We supply hand tools and consumables to welding shops and site crews, and we want our own hand-held electrode holder for manual arc welding with coated rods. It grips the bare end of the rod, feeds it the welding current and is sold without a cable.

1. Volume: 100,000 a year.
2. One gloved hand loads and drops the rod. Full opening takes no more than 120 N of squeeze where the fingers have most leverage. The rod stays held when the hand relaxes.
3. Rods of 2.5 to 4.0 mm, held at least in line with the handle, square to it and at 45 degrees, with 90 N or more on any rod in any position.
4. The mouth opens at least 8 mm at the front, so that a rod can be found through a dark visor.
5. It takes welding cable of 35 to 70 mm², 8 to 12 mm over the strands and 11 to 19 mm over the sheath. The user fits and refits it with ordinary hand tools.
6. It is sold in the 500 A class. Our customers weld at up to 200 A, and at that current no surface under the hand may rise more than 40 K above the air.
7. Laid on flat earthed steel, it keeps live metal at least 3 mm away. Behind the rod-holding end, the standard jointed test finger must not touch live metal.
8. The front end works in spatter and close to the arc.
9. A hard squeeze of 300 N leaves nothing bent or cracked.
10. Life: 50,000 full openings, about two years at 100 rods a day.
11. At most 270 mm long, and 500 g without cable.

**Design reasoning**

One hand has to open this holder and something else has to keep it shut. A head that twists to clamp the rod would hold harder, but it needs a second hand. So I take a pair of jaws, a lever over the handle and a spring that closes the jaws. I measure x from the nose and y toward the lever from the fixed jaw's face.

**Sharing out the length**

The jaws need room for the rod positions, the hand needs leverage, and the cable joint has to hide inside the handle. I put the hinge at x = 72, the foremost rod at x = 14 and the fingers at about x = 162, near the lever's tip. That gives a rod arm of 58 mm and a hand arm of 90 mm, in a holder about 245 mm long.

The foremost position has the longest arm and so the weakest grip. It needs 90 N × 58 mm = 5.2 N·m. A torsion spring round the hinge would need wire of at least 3.8 mm at 1000 MPa, and so a coil about 19 mm across in the hottest, most crowded place. A compression spring 24.5 mm behind the hinge, standing between body and lever, is slimmer. I choose 2.4 mm wire, 12 mm outside, ten active coils and 38 N/mm. It is 44 mm long free and 38 mm fitted, so it pushes 6 × 38 = 228 N with the jaws shut.

A 2.5 mm rod lifts the jaw a little and raises this to about 247 N, so the grip is 247 × 24.5 / 58 = 104 N. A 4 mm rod gets about 118 N. At the full 10 degrees the spring is 33.7 mm long, against 28.8 mm solid, and pushes 390 N. The hand then needs 390 × 25 / 90 = 108 N. More spring would hold the rod better, but 120 N is the limit.

**Pressing the rod in its middle**

The fixed jaw has 90 degree V grooves 1.9 mm deep. A 2.5 mm rod stands 1.1 mm proud of them and a 4 mm rod 2.9 mm. One groove runs lengthwise, one crosses at x = 14, and three cross at x = 30.2, at 45, 90 and 135 degrees to the handle.

A flat moving jaw would touch a lengthwise rod only at the jaw's rear edge, because the jaw tilts as it opens. So its face has a crest at x = 18 and falls away behind it at 3.5 degrees. A 4 mm rod there tilts the jaw by about 3.2 degrees, so the crest still touches first. The face also falls away to both sides, which puts the pressure on a cross rod at mid-groove.

**One piece of metal from cable to rod**

Every joint in the current path heats, so the body is one piece from cable bore to grooves. Soft copper would creep under the spring, so I use brass CC754S, copper-plated. The least section is at a cover screw's hole: about 102 − 30 = 72 mm². Taken as 100 mm of brass of 100 mm² at 0.086 µΩ·m, the body has about 0.086 mΩ, which makes 3.4 W at 200 A and 21.5 W at 500 A.

The user has no crimping press, so the cable is clamped by screws in a 14 mm bore, 36 mm deep. A single M12 would find only 6.5 mm of thread under the handle's roof, about half its diameter. Two M6 socket set screws get about a full diameter from the same depth. A curved copper shim keeps their tips off the strands. Lifted by its tab, it leaves 12.7 mm for a 12 mm bundle.

The spring stands in a phenolic cup. Without it, the spring could bridge body and moving jaw, and current could heat and soften it.

**What a hard squeeze does**

If the lever stopped on the handle, 300 N would land on plastic. Instead a heel on the moving jaw lands on the body at 10 degrees. The squeeze then bends the body between hinge and cable joint. At the handle screw's hole, x = 96.5, the moment is 300 N × 65.5 mm = 19.7 N·m. A plain bar 16 mm wide and 7.5 mm deep, less its 4 mm hole, has about 112 mm³ of section modulus and would see 175 MPa, against a proof stress of 120 MPa. So the bar widens to 22.4 mm there and carries a wall 5 mm high round the cup. That gives about 186 mm³ and 106 MPa.

The heel and spring put about 1.6 kN on the hinge. A lever pivoting in its own phenolic would bear 1600 / (6 × 6) = 44 MPa in a brittle bore. So the hinge is all metal: the brass moving jaw has a hub between the body's ears and a tang that runs up into the lever. The pin is a steel shoulder rivet, set on one ear only, so that riveting can't pinch the hub.

**Plastics by distance from the arc**

Phenolic doesn't melt under spatter, so it covers both jaws. The upper cover and the lever are one moulding round the moving jaw. The lower cover is screwed on. Both are about 22 mm wide over a 14 mm jaw, and 28 mm where the jaw widens to 20 mm at the front groove, so on flat steel the metal stays 4 mm away.

The handle gets dropped and levered on, so it is flame-retardant glass-filled nylon, starting behind the jaws. Two half shells would put a seam under the palm and need several screws. One tube slides on from behind, is keyed by two fins on the body and is held by one M4 screw. Its cheeks hide the hinge pin. An elastomer grip 1.5 mm thick covers the rear.

**Making and assembling 100,000 a year**

That number pays for permanent tools:

- Body and moving jaw are gravity die cast with 3 degrees of draft. Only fitting faces, holes and the body's grooves are cut.
- The lever is transfer moulded round the jaw. Lower cover and cup are compression moulded.
- The handle is injection moulded with a core from each end, so its bores taper. The grip is a second shot over it.
- The pin is cold headed, the spring coiled and ground, and the shim stamped.
- All screws are bought: two M6 × 12 set screws and three M4 × 8.

Cup and spring go into the body first. A fixture presses the lever down on the spring until the pin is through and riveted. Then come the lower cover, the shim and cable screws, and last the handle with its screw. The user repeats only the last two steps.

**Check against the brief**

Every test, sum and change still open below holds up its release, above all the 500 A test in point 6, the body's strength in point 9 and the trials in the closing paragraph.

1. Volume: the processes suit it, but 100,000 a year isn't shown until cavities and cycle times are worked out.
2. Squeeze: met with a nominal spring, 108 N at 90 mm from the hinge. Pressed more than about 25 mm short of the lever's tip, it passes 120 N. The hand spans about 82 mm there, because the spring stands under the lever; to be tried with small gloves.
3. Rods: met on angles, with four, and on grip with a nominal spring, 104 N at the worst place. A spring 34 N weak, or 0.9 mm short, leaves only 90 N, and one 11% strong takes the squeeze to 120 N. So limits for its load, with allowance for friction and heat, must be worked out before release.
4. Opening: met, 10 mm at the front groove. Where the three grooves cross it is about 7.9 mm.
5. Cable: met on size, with 12.7 mm for the 12 mm bundle, at least 20 mm for the 19 mm sheath and a shim that closes the bore to 27 mm² for the 35 mm² cable; pull-out to be tested. On a loosely packed 70 mm² cable I estimate only 0.3 mm between screws and handle roof; if they touch on a sample, the roof must be raised. The screws are for 3 N·m; about twice that would bulge the terminal.
6. Heat: to be tested at 200 A. The holder isn't built for 95 mm² cable or continuous 500 A. Someone who trusts the class could burn a hand, so it must also pass a heating test at 500 A and the duty cycle of that class; if it fails, will the buyer accept a lower class?
7. Insulation: met on flat steel, 4 mm. At the handle screw a fingertip stops 2.6 mm short of the head; the rest of the handle is to be tested. Pan heads on the two cover screws at the front would need 8.6 mm wells and lie only 4 to 5 mm deep, where a fingertip or a rod stub can reach them. So each well is 7.3 mm wide and takes the same cheese head screw as the handle, 5 to 6 mm deep; a fingertip then stops about 2 mm short. A stub still gets in, as it does between the jaws.
8. Spatter: to be tested.
9. Hard squeeze: not shown. The body sees 106 MPa against 120 with the fingers at x = 162. But the open lever reaches back to about x = 178, and at x = 171 it's already 300 N × 74.5 mm = 22.4 N·m and 120 MPa, without the notch at the hole. The bar or its wall must be made stronger and the sum redone; moving jaw, lever and handle are to be tested.
10. Life: to be tested. The open spring bears about 700 MPa before curvature and bowing are added. I estimate some 100,000 strokes.
11. Size: length met, about 245 mm. Mass is estimated at no more than 434 g, to be weighed.

The weakest point is the rod's hold against a side push. I estimate that 3 to 4.5 N at the far end of a 4 mm rod would lever it out of a front groove 14 mm long, the jaw's width elsewhere. A stiffer spring would hold it better, but break the squeeze limit. A hot, live rod must not jump out, so both jaws are 6 mm wider at the front groove, and the covers with them. That groove is 20 mm long, about a rod's bare end, as the 45 degree ones are, and in proportion holds against some 4 to 6 N; trials of striking and freeing rods must show whether that's enough.

The wider front costs the 45 degree grooves some hold. On a 4 mm rod that slants forward, a coating about 6.4 mm across meets the jaw's corner some 17 mm from the crossing, where a jaw 14 mm wide throughout would let it come to 13 mm. The moving jaw presses at the crossing, and a 20 mm bare end reaches only 3 mm past it. That gives 163 N × 3 mm = 0.49 N·m, against 118 N × 7 mm = 0.83 N·m in a 14 mm front groove, so I estimate that some 2 to 3 N at the far end would lever the rod out. With 25 mm bare it would take some 5 to 7 N. The trials must include short bare ends at 45 degrees; if those rods jump out, the fixed jaw's face has to be cut away beside these grooves to let the coating in.

design.py (build123d, millimetres) builds the pieces and their assembly, and ends with product, the parts list, where each made piece names the folder of its shop programs. Its other words: bodies: what moves as one, the first standing still; joins: how the copies of a body hold; joints: a tree, each at 0 in the pose drawn; stops: copies that meet at the end of a range; springs: their two ends; order: each copy with the way it comes from, and how far; show: about six seconds of the product at work; stands: false if it is held, hung or bolted down; set: formed after fitting; yearly: how many are made in a year; spec: the ratings, loads, sizes and flows of such a product.

FILE: design.py
"""Welding electrode holder, tong type, 500 A sales class, for rods of 2.5 to 4 mm and cable of 35 to 70 mm2.

X runs from the nose to the cable end and Y toward the lever; the fixed jaw's face lies at Y = 0.
Outlines are lists of corners (x, y, radius).
"""

from functools import cache
from math import cos, radians, sin, sqrt, tan

from build123d import *


MOULD_DRAFT, CORE_DRAFT, CAST_DRAFT, CAST_R = 1.5, 0.6, 3, 1.5
UP, DOWN = Rot(-90, 0, 0), Rot(90, 0, 0)  # these turn Z toward the lever, and away from it

# Hinge: a shoulder rivet, set on one ear only, so that it can't pinch the hub
PIVOT, PIVOT_D, PIN_D, STEM_D = (72, 6), 6, 5.9, 4
PIN_HEAD_D, PIN_HEAD_H, PIN_HEAD_R, PIN_HEAD_GAP, PIN_TAIL_D, PIN_TAIL_H = 8, 1.8, 1.5, 0.2, 6, 1.3
EAR_R, EAR_HALF, EAR_SLOPE, EAR_GAP = 6, 7, 25, 6.4
HUB_R, HUB_W, HUB_STOCK = 5.2, 6, 0.8
OPENING, HEEL_X = 10, (80, 87)  # degrees, until the moving jaw's heel lands on the body

# Body
JAW_TIP, JAW_HALF = 7, 7
FRONT_FLARE, FLARE_X = 3, (17, 23)  # jaws and covers are wider by this on each side at the front groove, and narrow behind it
JAW_DEPTH, BAR_HALF, BAR_WIDENS, BAR_END = 7.5, 8, (55, 61), 111
GROOVE_DEPTH, GROOVE_FRONT, GROOVE_STAR = 1.9, 14, 30.2
GROOVE_ANGLES = (45, 90, 135)  # to the handle, of the three that cross on the centre line
SCREW_D, SCREW_L, SCREW_CLEAR = 4, 8, 4.5  # M4
CRADLE_X, CRADLE_FLARE, CRADLE_DRAFT, CRADLE_R = (72, 108), 10, 18, 1  # it stiffens the bar where the hand's squeeze bends it
WALL_RISE_X, WALL_T, WALL_H = (84.5, 91), 3, 5  # the cradle's wall

# Cable terminal; it lies above the bar's underside, so that the handle's seat can slide in under it
TERMINAL_X, TERMINAL_Y, TERMINAL_D, TERMINAL_NOSE = (105, 146.5), 2, 18.5, 2
CABLE_D, CABLE_DEPTH, CABLE_MOUTH = 14, 36, 15.5  # 12.7 clear under the lifted shim, for IEC 60245-6 welding cable to 70 mm2
CLAMP_X, CLAMP_BOSS_W, CLAMP_FACE = (114, 122), 13, 15.5
CLAMP_D, CLAMP_L = 6, 12  # two ISO 4026 M6 set screws, drawn run down with no cable in
FIN_X, FIN_T, FIN_REACH = (109, 145), 3, 11.2  # a fin on each flank keys the handle

# Cable shim: it closes the bore to 27 mm2, and is lifted by a tab at the mouth
SHIM_X, SHIM_T, SHIM_FLAT, SHIM_R, SHIM_ANGLE, SHIM_LIP = (111, 146.5), 0.8, 2.5, 4.2, 45, 0.9
TAB_L, TAB_H, TAB_R = 2, 3.5, 1

SPRING_X, SPRING_D, SPRING_WIRE, SPRING_COILS = 96.5, 12, 2.4, 10
SPRING_FITTED, SPRING_FREE, POCKET_D, POCKET_FLARE = 38, 44, 12.5, 3
CUP_BORE, CUP_WALL, CUP_H = 12.5, 1.5, 4.5
SPIGOT_HOLE, SPIGOT_DEPTH, SPIGOT_D, SPIGOT_L = 6, 1.5, 5.8, 1

# Moving jaw: its face falls away behind a crest and to both sides, so that it presses each rod well inside the groove
BITE_X, BITE_CREST, BITE_SLOPE, BITE_HALF, BITE_BACK = (10.5, 48), 18, 3.5, 6, (6.3, 8.2)
TOOTH_FIRST, TOOTH_PITCH, TOOTH_COUNT, TOOTH_DEPTH = 14.2, 2.5, 13, 0.6
TANG_T, TANG_FOOT = 4.5, [(14, 3.5, 1.5), (77, 3.5, 3)]  # the heel lies between the foot and the rest
TANG = [(HEEL_X[1], 7, 3), (78.8, 22, 9), (81, 38.3, 9), (138, 52.3, 2), (137, 57.5, 2), (71.5, 44.7, 20), (67, 15, 6), (14, 12.5, 3)]
PIP_Y, PIP_W, PIP_T = (36, 45), (4.4, 6), 4  # centres the spring, and the mould holds the tang by it
KEY_D, KEY_HOLES = 3, [(20, 9.4), (74.5, 28), (122, 51.4)]  # the phenolic keys through these

# Jaw covers
COVER_HALF, NOSE_HALF, NOSE_BEVEL, NOSE_SLANT, NOSE_DROP, COVER_FULLNESS = 11, 10.2, 6.5, 17, 0.5, 1.25
LOWER_FACE, LOWER_H, LOWER_REAR_HALF, STEP_X, STEP_TOP = -4.5, (13.8, 12.5), 12, (48.5, 50.5), 2
COVER_SCREWS_X, COVER_SEAT, COVER_WELL_D, COVER_PLAY = (18.2, 47), -10, 7.3, 0.6
AIR_X, AIR_W, AIR_FLOOR = [(25, 40), (54, 60)], 8, -13
UPPER_FACE, UPPER_H, UPPER_TILT, UPPER_TAPER = 3.6, 14.8, 4, (63, 70)
UPPER = [(0, 0, 0), (64.2, 0, 1), (73, 20, 0), (6, 20, 0)]

# Lever
ARM_HALF, ARM_BACK_R, ARM_EDGE_R, ARM_BLEND_R, TIP_R = 9, 5, 1.6, 4, 1.5
ARM_FOOT, WEB_FOOT = 14, 20.5  # where they end between the cheeks
ARM = [(77.2, 6, 0), (89.5, 40.7, 24), (167.5, 60.1, 0), (169.5, 68.7, 0), (66.5, 46, 27), (54.6, 6, 0)]
WEB_HALF, WEB_R = 8.2, 5
WEB = [(78, WEB_FOOT, 0), (105, WEB_FOOT, 0), (105, 38.2, 10), (167.5, 56.8, 5.5), (168, 65.3, 0), (84, 44, 0)]

# Handle
TUBE_R, COLLAR_R, COLLAR_DROP, COLLAR_END = 15, 15.5, 1.3, 84
FRONT_X, FRONT_SLANT, FRONT_GAP, RIM_R = 64.5, 12, 0.3, 1
REAR = [(217.5, -30, 0), (241, 2, 45), (249.5, 30, 0)]
CHEEK_HALF, CHEEK_TOP, CHEEK_RISE, CHEEK_R = 12.7, 23.2, 3.5, 6
SWEEP = [(102, 48), (110, 34.5), (118, 25.3), (126, 19.7), (134, 16.6), (141, 14.8)]  # x, crown of the housing
ROOF = [(100, 29), (110, 23.5), (118, 20.5), (126, 17.2), (134, 13.9), (141, 11.5)]  # the same inside
SLOT_HALF, SLOT_END = 9.5, 111.5
PANEL_X, PANEL_W, PANEL_R, PANEL_DEPTH = (87, 116.5), 14.5, 3, 0.3
PAD_X, PAD_W, PAD_R = (80, 103), 11.4, 17.3
BORE_END = 148.3
BORE = [(BORE_END, 11.7, 0), (112, 12.15, 0), (FRONT_X - 10, 12.7, 0)]  # x, radius
SEAT_X, SEAT_W, SEAT_T = (91, 102), 11, 2  # the body's bar is screwed down on this seat
HANDLE_WELL_D = 7.3  # the screw's head lies 5 deep in it, out of the test finger's reach
GUIDE_T, GUIDE_PLAY = 2, 0.15  # a rib above and a rib below each fin

# Grip: rows of (x, depth below the axis, height above it, half width)
GRIP_X = 141
GRIP_T = 1.5
GRIP_END = [(205, -30, 0), (228.5, 2, 45), (239, 30, 0)]
GRIP = ((GRIP_X, 15, 15, 15), (159, 14.5, 15, 14.5), (177, 15, 15, 14.5), (195, 17, 15, 15), (213, 20.5, 15, 16), (231, 24, 15, 16.5), (249, 27.5, 15, 17))
CABLE_WAY = ((BORE_END, 10.5, 10, 10), (165, 10.8, 10.3, 10.4), (182, 11.8, 10.6, 10.9), (199, 14, 10.9, 11.5), (216, 17.2, 11.2, 12.2), (233, 20.5, 11.5, 12.8), (250, 24, 11.8, 13.3))
MOUTH_R = 1  # spares the cable's sheath
STAR_FIRST, STAR_PITCH, STAR_Y, STAR_SIZES, STAR_STRETCH, STAR_WAIST = 159, 13.2, 1, (4.6, 5.2, 5.9, 6.2, 6.8), 1.2, 0.4
RIB_FIRST, RIB_PITCH, RIB_W, RIB_H, RIB_HOOK = 155.2, 12.7, 2.4, 0.9, (1.8, 3)
RIB_ROWS = [(1, 6, 16.5), (-1, 5, 12.5)]  # side, count, length
FIELD_X, FIELD_W, FIELD_R, FIELD_H = (148.5, 225), 23, 9, 0.25


def slope(degrees):
    return tan(radians(degrees))


def middle(span):
    return (span[0] + span[1]) / 2


def length(span):
    return span[1] - span[0]


def across(x, y=0, slant=0):
    """A plane across the holder, its top leaning back by slant."""
    return Plane((x, y, 0), x_dir=(0, 0, -1), z_dir=(cos(radians(slant)), -sin(radians(slant)), 0))


def level(y, x=0):
    """A plane that faces the lever."""
    return Plane((x, y, 0), x_dir=(1, 0, 0), z_dir=(0, 1, 0))


def outline(corners):
    with BuildSketch() as face:
        Polygon(*[corner[:2] for corner in corners], align=None)
        for x, y, radius in corners:
            if radius:
                fillet(face.vertices().sort_by_distance((x, y, 0))[0], radius)
    return face.sketch


def slab(corners, half, draft=0):
    """A side outline, extruded to both sides of Z = 0."""
    with BuildPart() as part:
        extrude(outline(corners), half, taper=draft)
        mirror(about=Plane.XY)
    return part.part


def tapered(plan, x, y, to, draft):
    """A symmetric plan at (x, y), extruded along Y as far as to; it narrows by draft."""
    with BuildPart() as part:
        extrude(plan, abs(to - y), taper=draft)
    return Pos(x, y) * (UP if to > y else DOWN) * part.part


def circle(d):
    with BuildSketch() as face:
        Circle(d / 2)
    return face.sketch


def oblong(along, wide, radius=0):
    return outline([(x * along / 2, y * wide / 2, radius) for x, y in ((-1, -1), (1, -1), (1, 1), (-1, 1))])


def well(x, floor, d, depth, draft=1):
    """A cored hole that opens away from the lever."""
    return tapered(circle(d + 2 * depth * slope(draft)), x, floor - depth, floor, draft)


def arch(half, foot, crown, draft=0, fullness=sqrt(0.5)):
    """A section with straight flanks from foot to 0, and a rounded back from there to crown."""
    base, shoulder = half + slope(draft) * abs(foot), half - slope(draft) * abs(crown)
    with BuildSketch() as face:
        with BuildLine():
            Polyline((-half, 0), (-base, foot), (base, foot), (half, 0))
            for side in (1, -1):
                Bezier((side * half, 0), (side * shoulder, crown), (0, crown), weights=[1, fullness, 1])
        make_face()
    return face.sketch


@cache
def oval_loft(rows, grow=0):
    with BuildPart() as part:
        for x, below, above, half in rows:
            with BuildSketch(across(x, (above - below) / 2)):
                Ellipse(half + grow, (above + below) / 2 + grow)
        loft()
    return part.part


def vee_groove(start, end, depth):
    """A 90 degree V between two points (x, z) of a face at Y = 0."""
    a, b = Vector(start[0], 0, start[1]), Vector(end[0], 0, end[1])
    with BuildPart() as part:
        with BuildSketch(Plane(a, x_dir=(0, 1, 0), z_dir=b - a)):
            RegularPolygon(depth, 4)
        extrude(amount=(b - a).length)
    return part.part


def rod_grooves(over=3):
    """Start and end (x, z) of each groove, running on past the jaw's edges; the long one ends in a screw hole."""
    reach = JAW_HALF + FRONT_FLARE + over
    crossing = [(GROOVE_FRONT, 0)] + [(GROOVE_STAR, reach * slope(90 - angle)) for angle in GROOVE_ANGLES]
    return [((JAW_TIP - over, 0), (COVER_SCREWS_X[1], 0))] + [((x - run, -reach), (x + run, reach)) for x, run in crossing]


def bar_plan(grow=0):
    """The jaw and the wider bar behind it, seen from the lever."""
    side = [(JAW_TIP - grow, JAW_HALF + FRONT_FLARE + grow, CAST_R), (FLARE_X[0], JAW_HALF + FRONT_FLARE + grow, 3), (FLARE_X[1], JAW_HALF + grow, 3), (BAR_WIDENS[0], JAW_HALF + grow, 5), (BAR_WIDENS[1], BAR_HALF + grow, 5), (BAR_END, BAR_HALF + grow, 4)]
    return outline([(x, -z, r) for x, z, r in side] + side[::-1])


def fins(span=FIN_X, grow=0, reach=FIN_REACH):
    """The terminal's two fins; they thin toward the rear, as the handle's grooves do."""
    edge = [(x, FIN_T / 2 + grow + (FIN_X[1] - x) * slope(CORE_DRAFT), 0) for x in span]
    return slab([(x, -y, r) for x, y, r in edge] + edge[::-1], reach)


def cradle():
    """Between ears and terminal the bar is as wide as the fins, and a wall runs round three sides of the spring's cup."""
    (front, rear), inside = CRADLE_X, 2 * (FIN_REACH - WALL_T + WALL_H * slope(CAST_DRAFT))
    side = [(front, BAR_HALF, 0), (front + CRADLE_FLARE, FIN_REACH, 5), (rear, FIN_REACH, 0)]
    plan = outline([(x, -z, r) for x, z, r in side] + side[::-1])
    with BuildPart() as room:
        add(tapered(oblong(2 * (SPRING_X - front) + inside, inside, CUP_BORE / 2 + CUP_WALL), front, WALL_H, 0, CAST_DRAFT))
        fillet(room.faces().sort_by(Axis.Y)[0].edges(), CRADLE_R)
    with BuildPart() as wall:
        add(tapered(plan, 0, 0, WALL_H, CAST_DRAFT))
        fillet(wall.faces().sort_by(Axis.Y)[-1].edges(), CRADLE_R)
        add(room.part, mode=Mode.SUBTRACT)
        add(slab([(WALL_RISE_X[0], 0, 0), (rear, 0, 0), (rear, WALL_H, 0), (WALL_RISE_X[1], WALL_H, 0)], FIN_REACH), mode=Mode.INTERSECT)
    with BuildPart() as part:
        add(tapered(plan, 0, 0, -JAW_DEPTH, CRADLE_DRAFT))
        fillet(part.faces().sort_by(Axis.Y)[0].edges(), CRADLE_R)
        add(wall.part)
    return part.part


@cache
def body_casting():
    """The body with its bore filled; the die parts at the jaw's face."""
    peak = PIVOT[1] + EAR_R / sin(radians(EAR_SLOPE))
    with BuildPart() as ears:
        add(Pos(PIVOT[0], 0) * slab([(-peak * slope(EAR_SLOPE), 0, 0), (peak * slope(EAR_SLOPE), 0, 0), (0, peak, EAR_R)], BAR_HALF))
        add(tapered(oblong(4 * EAR_R, 2 * BAR_HALF), PIVOT[0], 0, 3 * EAR_R, CAST_DRAFT), mode=Mode.INTERSECT)
        add(tapered(oblong(5 * EAR_R, EAR_GAP - 2), PIVOT[0], PIVOT[1] + EAR_R, 0, CAST_DRAFT), mode=Mode.SUBTRACT)
    with BuildPart() as boss:
        add(tapered(oblong(length(CLAMP_X) + CLAMP_BOSS_W, CLAMP_BOSS_W, 6), middle(CLAMP_X), 0, CLAMP_FACE, CAST_DRAFT))
        fillet(boss.faces().sort_by(Axis.Y)[-1].edges(), CAST_R)
    (front, rear), radius, lean = TERMINAL_X, TERMINAL_D / 2, slope(CAST_DRAFT)
    terminal = [(front, 0, 0), (front, TERMINAL_Y, 0), (front + TERMINAL_NOSE, radius, 3), (rear - radius * lean, radius, 1), (rear, TERMINAL_Y, 0), (rear, 0, 0)]
    with BuildPart() as part:
        add(tapered(bar_plan(), 0, 0, -JAW_DEPTH, CAST_DRAFT))
        fillet(part.faces().sort_by(Axis.Y)[0].edges(), 1)
        revolve(Pos(0, TERMINAL_Y) * Rot(-90, 0, 0) * outline(terminal), Axis((0, TERMINAL_Y, 0), (1, 0, 0)))
        add([ears.part, boss.part, cradle(), fins((CRADLE_X[1] - CRADLE_R, FIN_X[1]))])
    return part.part


def make_body():
    with BuildPart() as part:
        add(body_casting())
        with BuildSketch(level(0, PIVOT[0])):
            Rectangle(4 * EAR_R, 3 * BAR_HALF)
            Rectangle(4 * EAR_R, 2 * EAR_HALF, mode=Mode.SUBTRACT)
            Rectangle(4 * EAR_R, EAR_GAP)
        extrude(amount=3 * EAR_R, mode=Mode.SUBTRACT)
        for start, end in rod_grooves():
            add(vee_groove(start, end, GROOVE_DEPTH), mode=Mode.SUBTRACT)
        with Locations(PIVOT):
            Hole(STEM_D / 2)
        with Locations((*PIVOT, -EAR_HALF)):
            Hole(PIVOT_D / 2, EAR_HALF)
        with Locations(across(TERMINAL_X[1], TERMINAL_Y)):
            CounterSinkHole(CABLE_D / 2, CABLE_MOUTH / 2, CABLE_DEPTH, 90)
        with Locations([level(CLAMP_FACE, x) for x in CLAMP_X]):
            Hole(CLAMP_D / 2, CLAMP_FACE - TERMINAL_Y)
        with Locations([level(0, x) for x in COVER_SCREWS_X]):
            Hole(SCREW_D / 2)
        with Locations(level(0, SPRING_X)):
            CounterBoreHole(SCREW_D / 2, SPIGOT_HOLE / 2, SPIGOT_DEPTH)
    return part.part


def bite_face(x):
    """The ridge of the moving jaw's face; ahead of the crest it lies on the edges of the long groove."""
    return max(x - BITE_CREST, 0) * slope(BITE_SLOPE) - GROOVE_DEPTH * slope(CAST_DRAFT)


def heel_face(x):
    """The heel's underside, which lies flat on the body when the jaws are open."""
    return PIVOT[1] - PIVOT[1] / cos(radians(OPENING)) + (x - PIVOT[0]) * slope(OPENING)


@cache
def jaw_casting():
    """The moving jaw as cast, with stock on both sides of the hub."""
    notches = [(TOOTH_FIRST + i * TOOTH_PITCH + side * TOOTH_DEPTH, 0 if side else TOOTH_DEPTH) for i in range(TOOTH_COUNT) for side in (-1, 0, 1)]
    face = [(x, bite_face(x) + depth, 1 if x in BITE_X else 0) for x, depth in sorted([*notches, *[(x, 0) for x in (*BITE_X, BITE_CREST)]])]
    heel = [(x, heel_face(x), 1) for x in HEEL_X]
    with BuildPart() as part:
        extrude(outline(TANG_FOOT + heel + TANG), TANG_T / 2, taper=CAST_DRAFT)
        fillet(part.faces().sort_by(Axis.Z)[-1].edges(), 0.8)
        extrude(outline([(SPRING_X + side * PIP_W[i] / 2, PIP_Y[i], 1) for side, i in ((-1, 1), (-1, 0), (1, 0), (1, 1))]), PIP_T / 2, taper=CAST_DRAFT)
        extrude(outline([*face, (BITE_X[1], BITE_BACK[1], CAST_R), (BITE_X[0], BITE_BACK[0], CAST_R)]), BITE_HALF + FRONT_FLARE, taper=CAST_DRAFT)
        fillet([e for e in part.edges(Select.NEW) if e.center().Z > 0.01], 1.5)
        beside = [(2 * FLARE_X[0] - FLARE_X[1], BITE_HALF + 2 * FRONT_FLARE, 0), (FLARE_X[1], BITE_HALF, 0), (BAR_END, BITE_HALF, 0), (BAR_END, BITE_HALF + 2 * FRONT_FLARE, 0)]
        add(tapered(outline(beside), 0, 20, -5, 0), mode=Mode.SUBTRACT)  # only the front stays wide
        extrude(Pos(*PIVOT) * circle(2 * HUB_R), HUB_W / 2 + HUB_STOCK, taper=CAST_DRAFT)
        mirror(about=Plane.XY)
    return part.part


@cache
def make_moving_jaw():
    with BuildPart() as part:
        add(jaw_casting())
        with Locations([(*PIVOT, side * (HUB_W / 2 + 1)) for side in (1, -1)]):
            Box(3 * HUB_R, 3 * HUB_R, 2, mode=Mode.SUBTRACT)
        with Locations(PIVOT):
            Hole(PIVOT_D / 2)
        with Locations(KEY_HOLES):
            Hole(KEY_D / 2)
    return part.part


def edges_along(part, corners, beyond=0.1):
    """The edges that follow a run of corners of a side outline, further than beyond from Z = 0."""
    run = Wire.make_polygon([corner[:2] for corner in corners], close=False)
    return [e for e in part.edges() if abs(e.center().Z) > beyond and all(run.distance_to((v.X, v.Y, 0)) < 0.5 for v in e.vertices())]


@cache
def lever_web():
    with BuildPart() as part:
        add(slab(WEB, WEB_HALF, MOULD_DRAFT))
        fillet(edges_along(part, WEB[1:5], WEB_HALF - 0.1), WEB_R)
    return part.part


@cache
def lever_outside():
    """Upper jaw cover, crank, arm and web as one solid."""
    sections = [(across(-0.5, 0, NOSE_SLANT), NOSE_HALF, UPPER_H - NOSE_DROP), (across(NOSE_BEVEL), COVER_HALF + FRONT_FLARE, UPPER_H), (across(FLARE_X[0]), COVER_HALF + FRONT_FLARE, UPPER_H), (across(FLARE_X[1]), COVER_HALF, UPPER_H), (across(UPPER_TAPER[0]), COVER_HALF, UPPER_H), (across(UPPER_TAPER[1]), ARM_HALF - 1, UPPER_H - 1)]
    with BuildPart() as cover:
        loft([plane * arch(half, -2, crown, 0, COVER_FULLNESS) for plane, half, crown in sections], ruled=True)
        add(slab(UPPER, COVER_HALF + FRONT_FLARE + 1, MOULD_DRAFT), mode=Mode.INTERSECT)
    with BuildPart() as part:
        extrude(outline(ARM), ARM_HALF, taper=MOULD_DRAFT)
        fillet(edges_along(part, ARM[3:], ARM_HALF - 0.1), ARM_BACK_R)
        fillet(edges_along(part, ARM[:3], ARM_HALF - 0.1), ARM_EDGE_R)
        fillet(edges_along(part, ARM[2:4]), TIP_R)
        mirror(about=Plane.XY)
        add(slab([(0, ARM_FOOT, 0), (200, ARM_FOOT, 0), (200, 80, 0), (0, 80, 0)], 2 * ARM_HALF, MOULD_DRAFT), mode=Mode.INTERSECT)
        add(Pos(0, UPPER_FACE) * Rot(0, 0, UPPER_TILT) * cover.part)
        fillet([e for e in part.edges(Select.NEW) if e.center().Y > ARM_FOOT + 1], ARM_BLEND_R)
        add(lever_web())
    return part.part


def spring_pocket(depth=SPRING_FITTED):
    """The spring's seat in the lever; it flares toward the hinge, where the spring bows as the jaws open."""
    floor, wide, flare = CUP_WALL + SPRING_FITTED, POCKET_D / 2 + depth * slope(1), depth * slope(POCKET_FLARE) / 2
    with BuildPart() as part:
        with BuildSketch(level(floor, SPRING_X)):
            Circle(POCKET_D / 2)
        with BuildSketch(level(floor - depth, SPRING_X - flare)):
            Ellipse(wide + flare, wide)
        loft()
    return part.part

def make_lever():
    """Phenolic, moulded round the moving jaw."""
    with BuildPart() as part:
        add(lever_outside())
        add([spring_pocket(), make_moving_jaw()], mode=Mode.SUBTRACT)
    return part.part


def above_cover(reach=30):
    """All that lies beyond the lower cover's stepped edge."""
    return slab([(-reach, LOWER_FACE, 0), (STEP_X[0], LOWER_FACE, 0.8), (STEP_X[1], STEP_TOP, 0.8), (FRONT_X + reach, STEP_TOP, 0), (FRONT_X + reach, reach, 0), (-reach, reach, 0)], reach)


def cover_pocket():
    """The jaw's bed in the lower cover, and the air spaces under it."""
    with BuildPart() as part:
        add(tapered(bar_plan(COVER_PLAY + 2 * STEP_TOP * slope(CAST_DRAFT)), 0, 2 * STEP_TOP, -JAW_DEPTH, CAST_DRAFT))
        for span in AIR_X:
            add(tapered(oblong(length(span), AIR_W, 2), middle(span), -JAW_DEPTH, AIR_FLOOR, CAST_DRAFT))
    return part.part


def make_jaw_cover():
    sections = [(across(0, LOWER_FACE, -NOSE_SLANT), NOSE_HALF, LOWER_H[0] - NOSE_DROP), (across(NOSE_BEVEL, LOWER_FACE), COVER_HALF + FRONT_FLARE, LOWER_H[0]), (across(FLARE_X[0], LOWER_FACE), COVER_HALF + FRONT_FLARE, LOWER_H[0]), (across(FLARE_X[1], LOWER_FACE), COVER_HALF, LOWER_H[0]), (across(FRONT_X + 2, LOWER_FACE), LOWER_REAR_HALF, LOWER_H[1])]
    with BuildPart() as part:
        loft([plane * arch(half, 8, -depth, MOULD_DRAFT, COVER_FULLNESS) for plane, half, depth in sections], ruled=True)
        split(bisect_by=across(FRONT_X - FRONT_GAP, 0, FRONT_SLANT), keep=Keep.BOTTOM)
        add([above_cover(), cover_pocket()], mode=Mode.SUBTRACT)
        add([well(x, COVER_SEAT, COVER_WELL_D, LOWER_H[0]) for x in COVER_SCREWS_X], mode=Mode.SUBTRACT)
        with Locations([level(COVER_SEAT, x) for x in COVER_SCREWS_X]):
            Hole(SCREW_CLEAR / 2)
    return part.part

def handle_side():
    """The handle's ends and rim, seen from its flank."""
    rim = [(x, CHEEK_TOP + (x - FRONT_X) * slope(CHEEK_RISE)) for x in (GRIP_X, FRONT_X + CHEEK_TOP * slope(FRONT_SLANT))]
    return slab([(FRONT_X - 30 * slope(FRONT_SLANT), -30, 0), *REAR, (*rim[0], 0), (*rim[1], CHEEK_R)], 20, 1)


@cache
def handle_outside(nose=FRONT_X - 10):
    """The handle's outer shape, with the grip's room filled."""
    housing = [across(x, crown - CHEEK_HALF) * arch(CHEEK_HALF, CHEEK_HALF - crown - 2, CHEEK_HALF) for x, crown in SWEEP]
    collar = [(nose, 0, 0), (COLLAR_END + 5, 0, 0), (COLLAR_END + 5, COLLAR_R - 3, 0), (COLLAR_END, COLLAR_R, 3), (nose, COLLAR_R, 0)]
    with BuildPart() as pad:
        with BuildSketch(level(0, middle(PAD_X))):
            SlotOverall(length(PAD_X), PAD_W)
        extrude(amount=-2 * PAD_R)
        Cylinder(PAD_R, 2 * GRIP_X, rotation=(0, 90, 0), mode=Mode.INTERSECT)
    with BuildPart() as part:
        with BuildSketch(across(nose)):
            Circle(TUBE_R)
        extrude(amount=GRIP_X - nose)
        revolve(Pos(0, -COLLAR_DROP) * outline(collar), Axis((0, -COLLAR_DROP, 0), (1, 0, 0)))
        loft(housing)
        extrude(housing[0], SWEEP[0][0] - nose, dir=(-1, 0, 0))
        add(oval_loft(GRIP))
        add(handle_side(), mode=Mode.INTERSECT)
        fillet([e for e in part.edges(Select.NEW) if abs(e.center().Z) > 0.1], RIM_R)
        add(pad.part)
    return part.part


def seat_rail():
    """The seat, and the rail that runs on from it to the end of the bore."""
    rise = (BORE_END - SEAT_X[1]) * slope(CORE_DRAFT)
    with BuildPart() as part:
        with BuildSketch(across(BORE_END, rise - JAW_DEPTH)):
            Rectangle(SEAT_W + 2 * rise, TUBE_R, align=(Align.CENTER, Align.MAX))
        extrude(amount=SEAT_X[0] - BORE_END, taper=CORE_DRAFT)
    return part.part


def guides():
    """The four ribs between which the terminal's fins slide."""
    with BuildPart() as part:
        with BuildSketch(across(BORE_END)), Locations([(side * (TERMINAL_D / 2 + GUIDE_PLAY + 3), 0) for side in (1, -1)]):
            Rectangle(6, FIN_T + 2 * GUIDE_PLAY + 2 * GUIDE_T)
        extrude(amount=FIN_X[0] - BORE_END, taper=CORE_DRAFT)
        add(fins((FIN_X[0], BORE_END), GUIDE_PLAY, 2 * TUBE_R), mode=Mode.SUBTRACT)
    return part.part


@cache
def front_core(nose=FRONT_X - 10):
    """The room for the body, the spring and the lever's root; it narrows toward the rear."""
    lean, turn = slope(CORE_DRAFT), SLOT_END - SLOT_HALF
    mouth, roof = SLOT_HALF + (turn - nose) * lean, [(x, crown, SLOT_HALF - 0.1 - (x - turn) * lean) for x, crown in ROOF]
    with BuildPart() as part:
        revolve(outline([(nose, 0, 0), (BORE_END, 0, 0), *BORE]), Axis.X)
        with BuildSketch(level(0)):
            with BuildLine():
                Polyline((turn, SLOT_HALF), (nose, mouth), (nose, -mouth), (turn, -SLOT_HALF))
                ThreePointArc((turn, -SLOT_HALF), (SLOT_END, 0), (turn, SLOT_HALF))
            make_face()
        extrude(amount=SWEEP[0][1])
        loft([across(x, crown - half) * arch(half, half - crown + 1, half) for x, crown, half in roof])
        add([seat_rail(), guides()], mode=Mode.SUBTRACT)
    return part.part


@cache
def rear_core():
    """The cable's way, and a tongue that hollows the rail as far as the seat."""
    taper = (BORE_END - SEAT_X[1]) * slope(CORE_DRAFT)
    with BuildPart() as part:
        add(oval_loft(((SEAT_X[1], *(size - taper for size in CABLE_WAY[0][1:])), CABLE_WAY[0])))
        add(seat_rail(), mode=Mode.INTERSECT)
        add(oval_loft(CABLE_WAY))
    return part.part


def screw_well(depth=10):
    with BuildPart() as part:
        add(well(SPRING_X, -JAW_DEPTH - SEAT_T, HANDLE_WELL_D, depth, CORE_DRAFT))
        with Locations(level(-JAW_DEPTH, SPRING_X)):
            Cylinder(SCREW_CLEAR / 2, 2 * SEAT_T)
    return part.part


def star(size):
    points = [((STAR_WAIST if i % 2 else 1) * size, radians(90 + 36 * i)) for i in range(10)]
    return outline([(r * cos(a), r * sin(a) * STAR_STRETCH, 0.2) for r, a in points])


@cache
def grip_room():
    """The length of the handle that the grip covers, less the hard core and its stars."""
    with BuildPart() as part:
        add(slab([(GRIP_X, -30, 0), *GRIP_END, (GRIP_X, 30, 0)], 30))
        add(oval_loft(GRIP, -GRIP_T), mode=Mode.SUBTRACT)
        with BuildSketch():
            for i, size in enumerate(STAR_SIZES):
                add(Pos(STAR_FIRST + i * STAR_PITCH, STAR_Y) * star(size))
        extrude(amount=30, both=True, mode=Mode.SUBTRACT)
    return part.part


@cache
def handle_solid():
    """The handle without its hollows."""
    with BuildPart() as panels:
        with BuildSketch(Pos(middle(PANEL_X), 0)):
            RectangleRounded(length(PANEL_X), PANEL_W, PANEL_R)
        extrude(amount=PAD_R, both=True)
        Cylinder(TUBE_R - PANEL_DEPTH, 2 * GRIP_X, rotation=(0, 90, 0), mode=Mode.SUBTRACT)
    with BuildPart() as part:
        add(handle_outside())
        add([panels.part, grip_room()], mode=Mode.SUBTRACT)
    return part.part


def make_handle():
    with BuildPart() as part:
        add(handle_solid())
        for room in (front_core(), screw_well(), rear_core()):
            add(room, mode=Mode.SUBTRACT)
        fillet([e for e in part.edges(Select.NEW) if e.bounding_box().min.X > REAR[0][0]], MOUTH_R)
    return part.part


def rib(span):
    """A rib across the grip, with a round back and both ends hooked toward the jaws."""
    (reach, wide), end = RIB_HOOK, span / 2
    side = [(RIB_W, end - 1.2, 4), (-reach, end, 0.4), (-reach, end - wide, 0.4), (0, end - wide - 1.2, 1)]
    return outline(side + [(x, -y, r) for x, y, r in side[::-1]])


@cache
def grip_relief():
    """The raised field and the ribs, as solids that reach in to the axis."""
    with BuildPart() as field:
        with BuildSketch(level(0, middle(FIELD_X))):
            RectangleRounded(length(FIELD_X), FIELD_W, FIELD_R)
        extrude(amount=30)
        add(oval_loft(GRIP, FIELD_H), mode=Mode.INTERSECT)
    with BuildPart() as ribs:
        for side, count, span in RIB_ROWS:
            with BuildSketch(level(0, RIB_FIRST)), Locations([(i * RIB_PITCH, 0) for i in range(count)]):
                add(rib(span))
            extrude(amount=30 * side)
        add(oval_loft(GRIP, RIB_H), mode=Mode.INTERSECT)
    return field.part + ribs.part


def make_grip():
    """Elastomer, moulded over the handle and level with its stars."""
    with BuildPart() as part:
        add(oval_loft(GRIP))
        add(grip_relief())
        add(grip_room(), mode=Mode.INTERSECT)
    return part.part


def turned(corners):
    """An outline (radius, z, corner radius) revolved about Z."""
    with BuildPart() as part:
        revolve(Plane.XZ * outline(corners), Axis.Z)
    return part.part


def make_pivot_pin():
    """As riveted."""
    neck, shoulder, tail = -EAR_HALF - PIN_HEAD_GAP, EAR_GAP / 2, EAR_HALF + PIN_TAIL_H
    head = [(0, neck - PIN_HEAD_H, 0), (PIN_HEAD_D / 2, neck - PIN_HEAD_H, PIN_HEAD_R), (PIN_HEAD_D / 2, neck, 0)]
    shank = [(PIN_D / 2, neck, 0), (PIN_D / 2, shoulder, 0), (STEM_D / 2, shoulder, 0), (STEM_D / 2, EAR_HALF, 0)]
    return turned([*head, *shank, (PIN_TAIL_D / 2, EAR_HALF, 0), (PIN_TAIL_D / 2, tail, 1), (0, tail, 0)])


def make_spring_cup():
    inner, outer, lean = CUP_BORE / 2, CUP_BORE / 2 + CUP_WALL, CUP_H * slope(2 * MOULD_DRAFT)
    return turned([(0, -SPIGOT_L, 0), (SPIGOT_D / 2, -SPIGOT_L, 0.3), (SPIGOT_D / 2, 0, 0), (outer, 0, 1), (outer + lean, CUP_H, 0), (inner + lean, CUP_H, 0), (inner, CUP_WALL, 0.3), (0, CUP_WALL, 0)])


def make_spring():
    with BuildPart() as part:
        with BuildSketch():
            Circle(SPRING_D / 2)
            Circle(SPRING_D / 2 - SPRING_WIRE, mode=Mode.SUBTRACT)
        extrude(amount=SPRING_FITTED)
    return part.part


def shim_edge():
    """Half the shim's width, and how far its edges lie below its back."""
    radius, angle = SHIM_R + SHIM_T, radians(SHIM_ANGLE)
    return SHIM_FLAT / 2 + radius * sin(angle) + SHIM_LIP * cos(angle), radius * (1 - cos(angle)) + SHIM_LIP * sin(angle)


def make_cable_shim():
    """A saddle, curved like the bore, that keeps the screws' tips off the strands."""
    (half, drop), end = shim_edge(), length(SHIM_X) / 2
    corner = half - drop / slope(SHIM_ANGLE)
    with BuildPart() as part:
        with BuildSketch(Plane.YZ):
            with BuildLine():
                FilletPolyline((-half, drop), (-corner, 0), (corner, 0), (half, drop), radius=SHIM_R + SHIM_T)
                offset(amount=SHIM_T, side=Side.LEFT)
            make_face()
        extrude(amount=end, both=True)
        with BuildSketch(Plane.XZ):
            with BuildLine():
                FilletPolyline((end, 0), (end + TAB_L, 0), (end + TAB_L, -TAB_H), radius=TAB_R)
                offset(amount=SHIM_T, side=Side.LEFT)
            make_face()
        extrude(amount=SHIM_FLAT / 2, both=True)
    return part.part


def cross_screw(head_d, head_h, crown_r):
    with BuildPart() as part:
        add(turned([(0, -SCREW_L, 0), (SCREW_D / 2, -SCREW_L, 0.4), (SCREW_D / 2, 0, 0), (head_d / 2, 0, 0), (head_d / 2, head_h, crown_r), (0, head_h, 0)]))
        with BuildSketch(Plane.XY.offset(head_h)):
            Rectangle(4.4, 1)
            Rectangle(1, 4.4)
        extrude(amount=-2, mode=Mode.SUBTRACT)
    return part.part


def make_handle_screw():
    """ISO 7048 cheese head; the jaw cover takes the same."""
    return cross_screw(7, 2.6, 0.4)


def make_cable_screw():
    """ISO 4026."""
    with BuildPart() as part:
        Cylinder(CLAMP_D / 2, CLAMP_L, align=(Align.CENTER, Align.CENTER, Align.MAX))
        chamfer(part.edges().filter_by(GeomType.CIRCLE).sort_by(Axis.Z)[0], 0.6)
        with BuildSketch():
            RegularPolygon(1.5, 6, major_radius=False)
        extrude(amount=-3.5, mode=Mode.SUBTRACT)
    return part.part


AXIS_HEIGHT = 16.5
POSE = Pos(0, 0, AXIS_HEIGHT) * Rot(180, 0, 0)
SHIM_TOP = TERMINAL_Y + shim_edge()[1] - sqrt((CABLE_D / 2) ** 2 - shim_edge()[0] ** 2)  # with no cable, its edges stand on the bore
FROM_LEVER, FROM_BELOW, FROM_REAR = [0, -1, 0], [0, 1, 0], [1, 0, 0]


def posed(x, y):
    return [x, -y, AXIS_HEIGHT]


if __name__ == "__main__":
    cable_screw, cover_screw = make_cable_screw(), make_handle_screw()
    assembly = Compound(children=[
        POSE * make_body(),  # Body-1
        POSE * make_moving_jaw(),  # Moving jaw-1
        POSE * make_lever(),  # Lever-1
        POSE * make_jaw_cover(),  # Jaw cover-1
        POSE * make_handle(),  # Handle-1
        POSE * make_grip(),  # Grip-1
        POSE * Pos(*PIVOT) * make_pivot_pin(),  # Pivot pin-1
        POSE * Pos(SPRING_X, 0) * UP * make_spring_cup(),  # Spring cup-1
        POSE * Pos(SPRING_X, CUP_WALL) * UP * make_spring(),  # Spring-1
        POSE * Pos(middle(SHIM_X), SHIM_TOP) * DOWN * make_cable_shim(),  # Cable shim-1
        *[POSE * Pos(x, SHIM_TOP + CLAMP_L) * UP * cable_screw for x in CLAMP_X],  # Cable screw
        POSE * Pos(SPRING_X, -JAW_DEPTH - SEAT_T) * DOWN * make_handle_screw(),  # Handle screw-1
        *[POSE * Pos(x, COVER_SEAT) * DOWN * cover_screw for x in COVER_SCREWS_X],  # Cover screw
    ])

product = {
    "name": "Welding electrode holder, 500 A",
    "yearly": 100000,
    "pieces": {
        "Body": {"folder": "body", "material": "brass CC754S", "finish": "copper"},
        "Moving jaw": {"folder": "moving_jaw", "material": "brass CC754S", "finish": "copper"},
        "Lever": {"folder": "lever", "material": "bakelite", "finish": "#161616 plastic"},
        "Jaw cover": {"folder": "jaw_cover", "material": "bakelite", "finish": "#161616 plastic"},
        "Handle": {"folder": "handle", "material": "PA6-GF30 V0", "finish": "#262626 plastic"},
        "Grip": {"folder": "grip", "material": "TPE", "finish": "#5568d8 plastic"},
        "Pivot pin": {"folder": "pivot_pin", "material": "cold-heading steel C10C", "finish": "zinc steel", "set": True},
        "Spring cup": {"folder": "spring_cup", "material": "bakelite", "finish": "black plastic"},
        "Spring": {"folder": "spring", "material": "spring steel", "finish": "blackened steel"},
        "Cable shim": {"folder": "cable_shim", "material": "copper", "finish": "copper"},
        "Cable screw": {"bought": f"ISO4026 M{CLAMP_D}x{CLAMP_L}", "finish": "zinc steel"},
        "Handle screw": {"bought": f"ISO7048 M{SCREW_D}x{SCREW_L} cheese head screw", "finish": "zinc steel", "material": "steel", "threads": [{"male": True, "d": SCREW_D, "pitch": 0.7, "from": [0, 0, 0], "to": [0, 0, -SCREW_L]}]},
        "Cover screw": {"bought": f"ISO7048 M{SCREW_D}x{SCREW_L} cheese head screw", "finish": "zinc steel", "material": "steel", "threads": [{"male": True, "d": SCREW_D, "pitch": 0.7, "from": [0, 0, 0], "to": [0, 0, -SCREW_L]}]},
    },
    "bodies": {"frame": ["Body-1"], "lever": ["Moving jaw-1", "Lever-1"]},
    "joins": [["Lever-1", "Moving jaw-1", "overmould"], ["Grip-1", "Handle-1", "overmould"], ["Pivot pin-1", "Body-1", "stake"]],
    "joints": [{"name": "squeeze", "type": "hinge", "on": "frame", "moves": "lever", "at": posed(*PIVOT), "axis": [0, 0, 1], "range": [0, OPENING]}],
    "stops": [{"joint": "squeeze", "at": 0, "between": ["Moving jaw-1", "Body-1"]}, {"joint": "squeeze", "at": OPENING, "between": ["Moving jaw-1", "Body-1"]}],
    "springs": [{"copy": "Spring-1", "from": ["frame", posed(SPRING_X, CUP_WALL)], "to": ["lever", posed(SPRING_X, CUP_WALL + SPRING_FITTED)]}],
    "order": [
        {"put": ["Body-1"]},
        {"put": ["Spring cup-1"], "from": FROM_LEVER, "travel": 20},
        {"put": ["Spring-1"], "from": FROM_LEVER, "travel": 20},
        {"group": "lever", "steps": [{"put": ["Moving jaw-1"]}, {"put": ["Lever-1"], "from": FROM_LEVER, "travel": 30}]},  # moulded in place, not pushed on
        {"put": ["@lever"], "from": FROM_LEVER, "travel": 45},  # a fixture holds it down on the spring until the pin is in
        {"put": ["Pivot pin-1"], "from": [0, 0, 1], "travel": 25},
        {"put": ["Jaw cover-1"], "from": FROM_BELOW, "travel": 20},
        {"put": ["Cover screw-1", "Cover screw-2"], "from": FROM_BELOW, "travel": 20},
        {"put": ["Cable shim-1"], "from": FROM_REAR, "travel": 40},
        {"put": ["Cable screw-1", "Cable screw-2"], "from": FROM_LEVER, "travel": 20},
        {"group": "handle", "steps": [{"put": ["Handle-1"]}, {"put": ["Grip-1"], "from": FROM_REAR, "travel": 110}]},  # moulded in place, not pulled on
        {"put": ["@handle"], "from": FROM_REAR, "travel": 115},
        {"put": ["Handle screw-1"], "from": FROM_BELOW, "travel": 20},
    ],
    "show": [
        {"move": {"squeeze": OPENING}, "seconds": 1.5},
        {"move": {"squeeze": 3}, "seconds": 1.5},  # the gap of a 4 mm rod
        {"move": {"squeeze": OPENING}, "seconds": 1.5},
        {"move": {"squeeze": 0}, "seconds": 1.5},
    ],
    "stands": False,
    "spec": {"size": [245, None, None], "grams": 434, "loads": [{"joint": "squeeze", "newtons": 300}]},
}
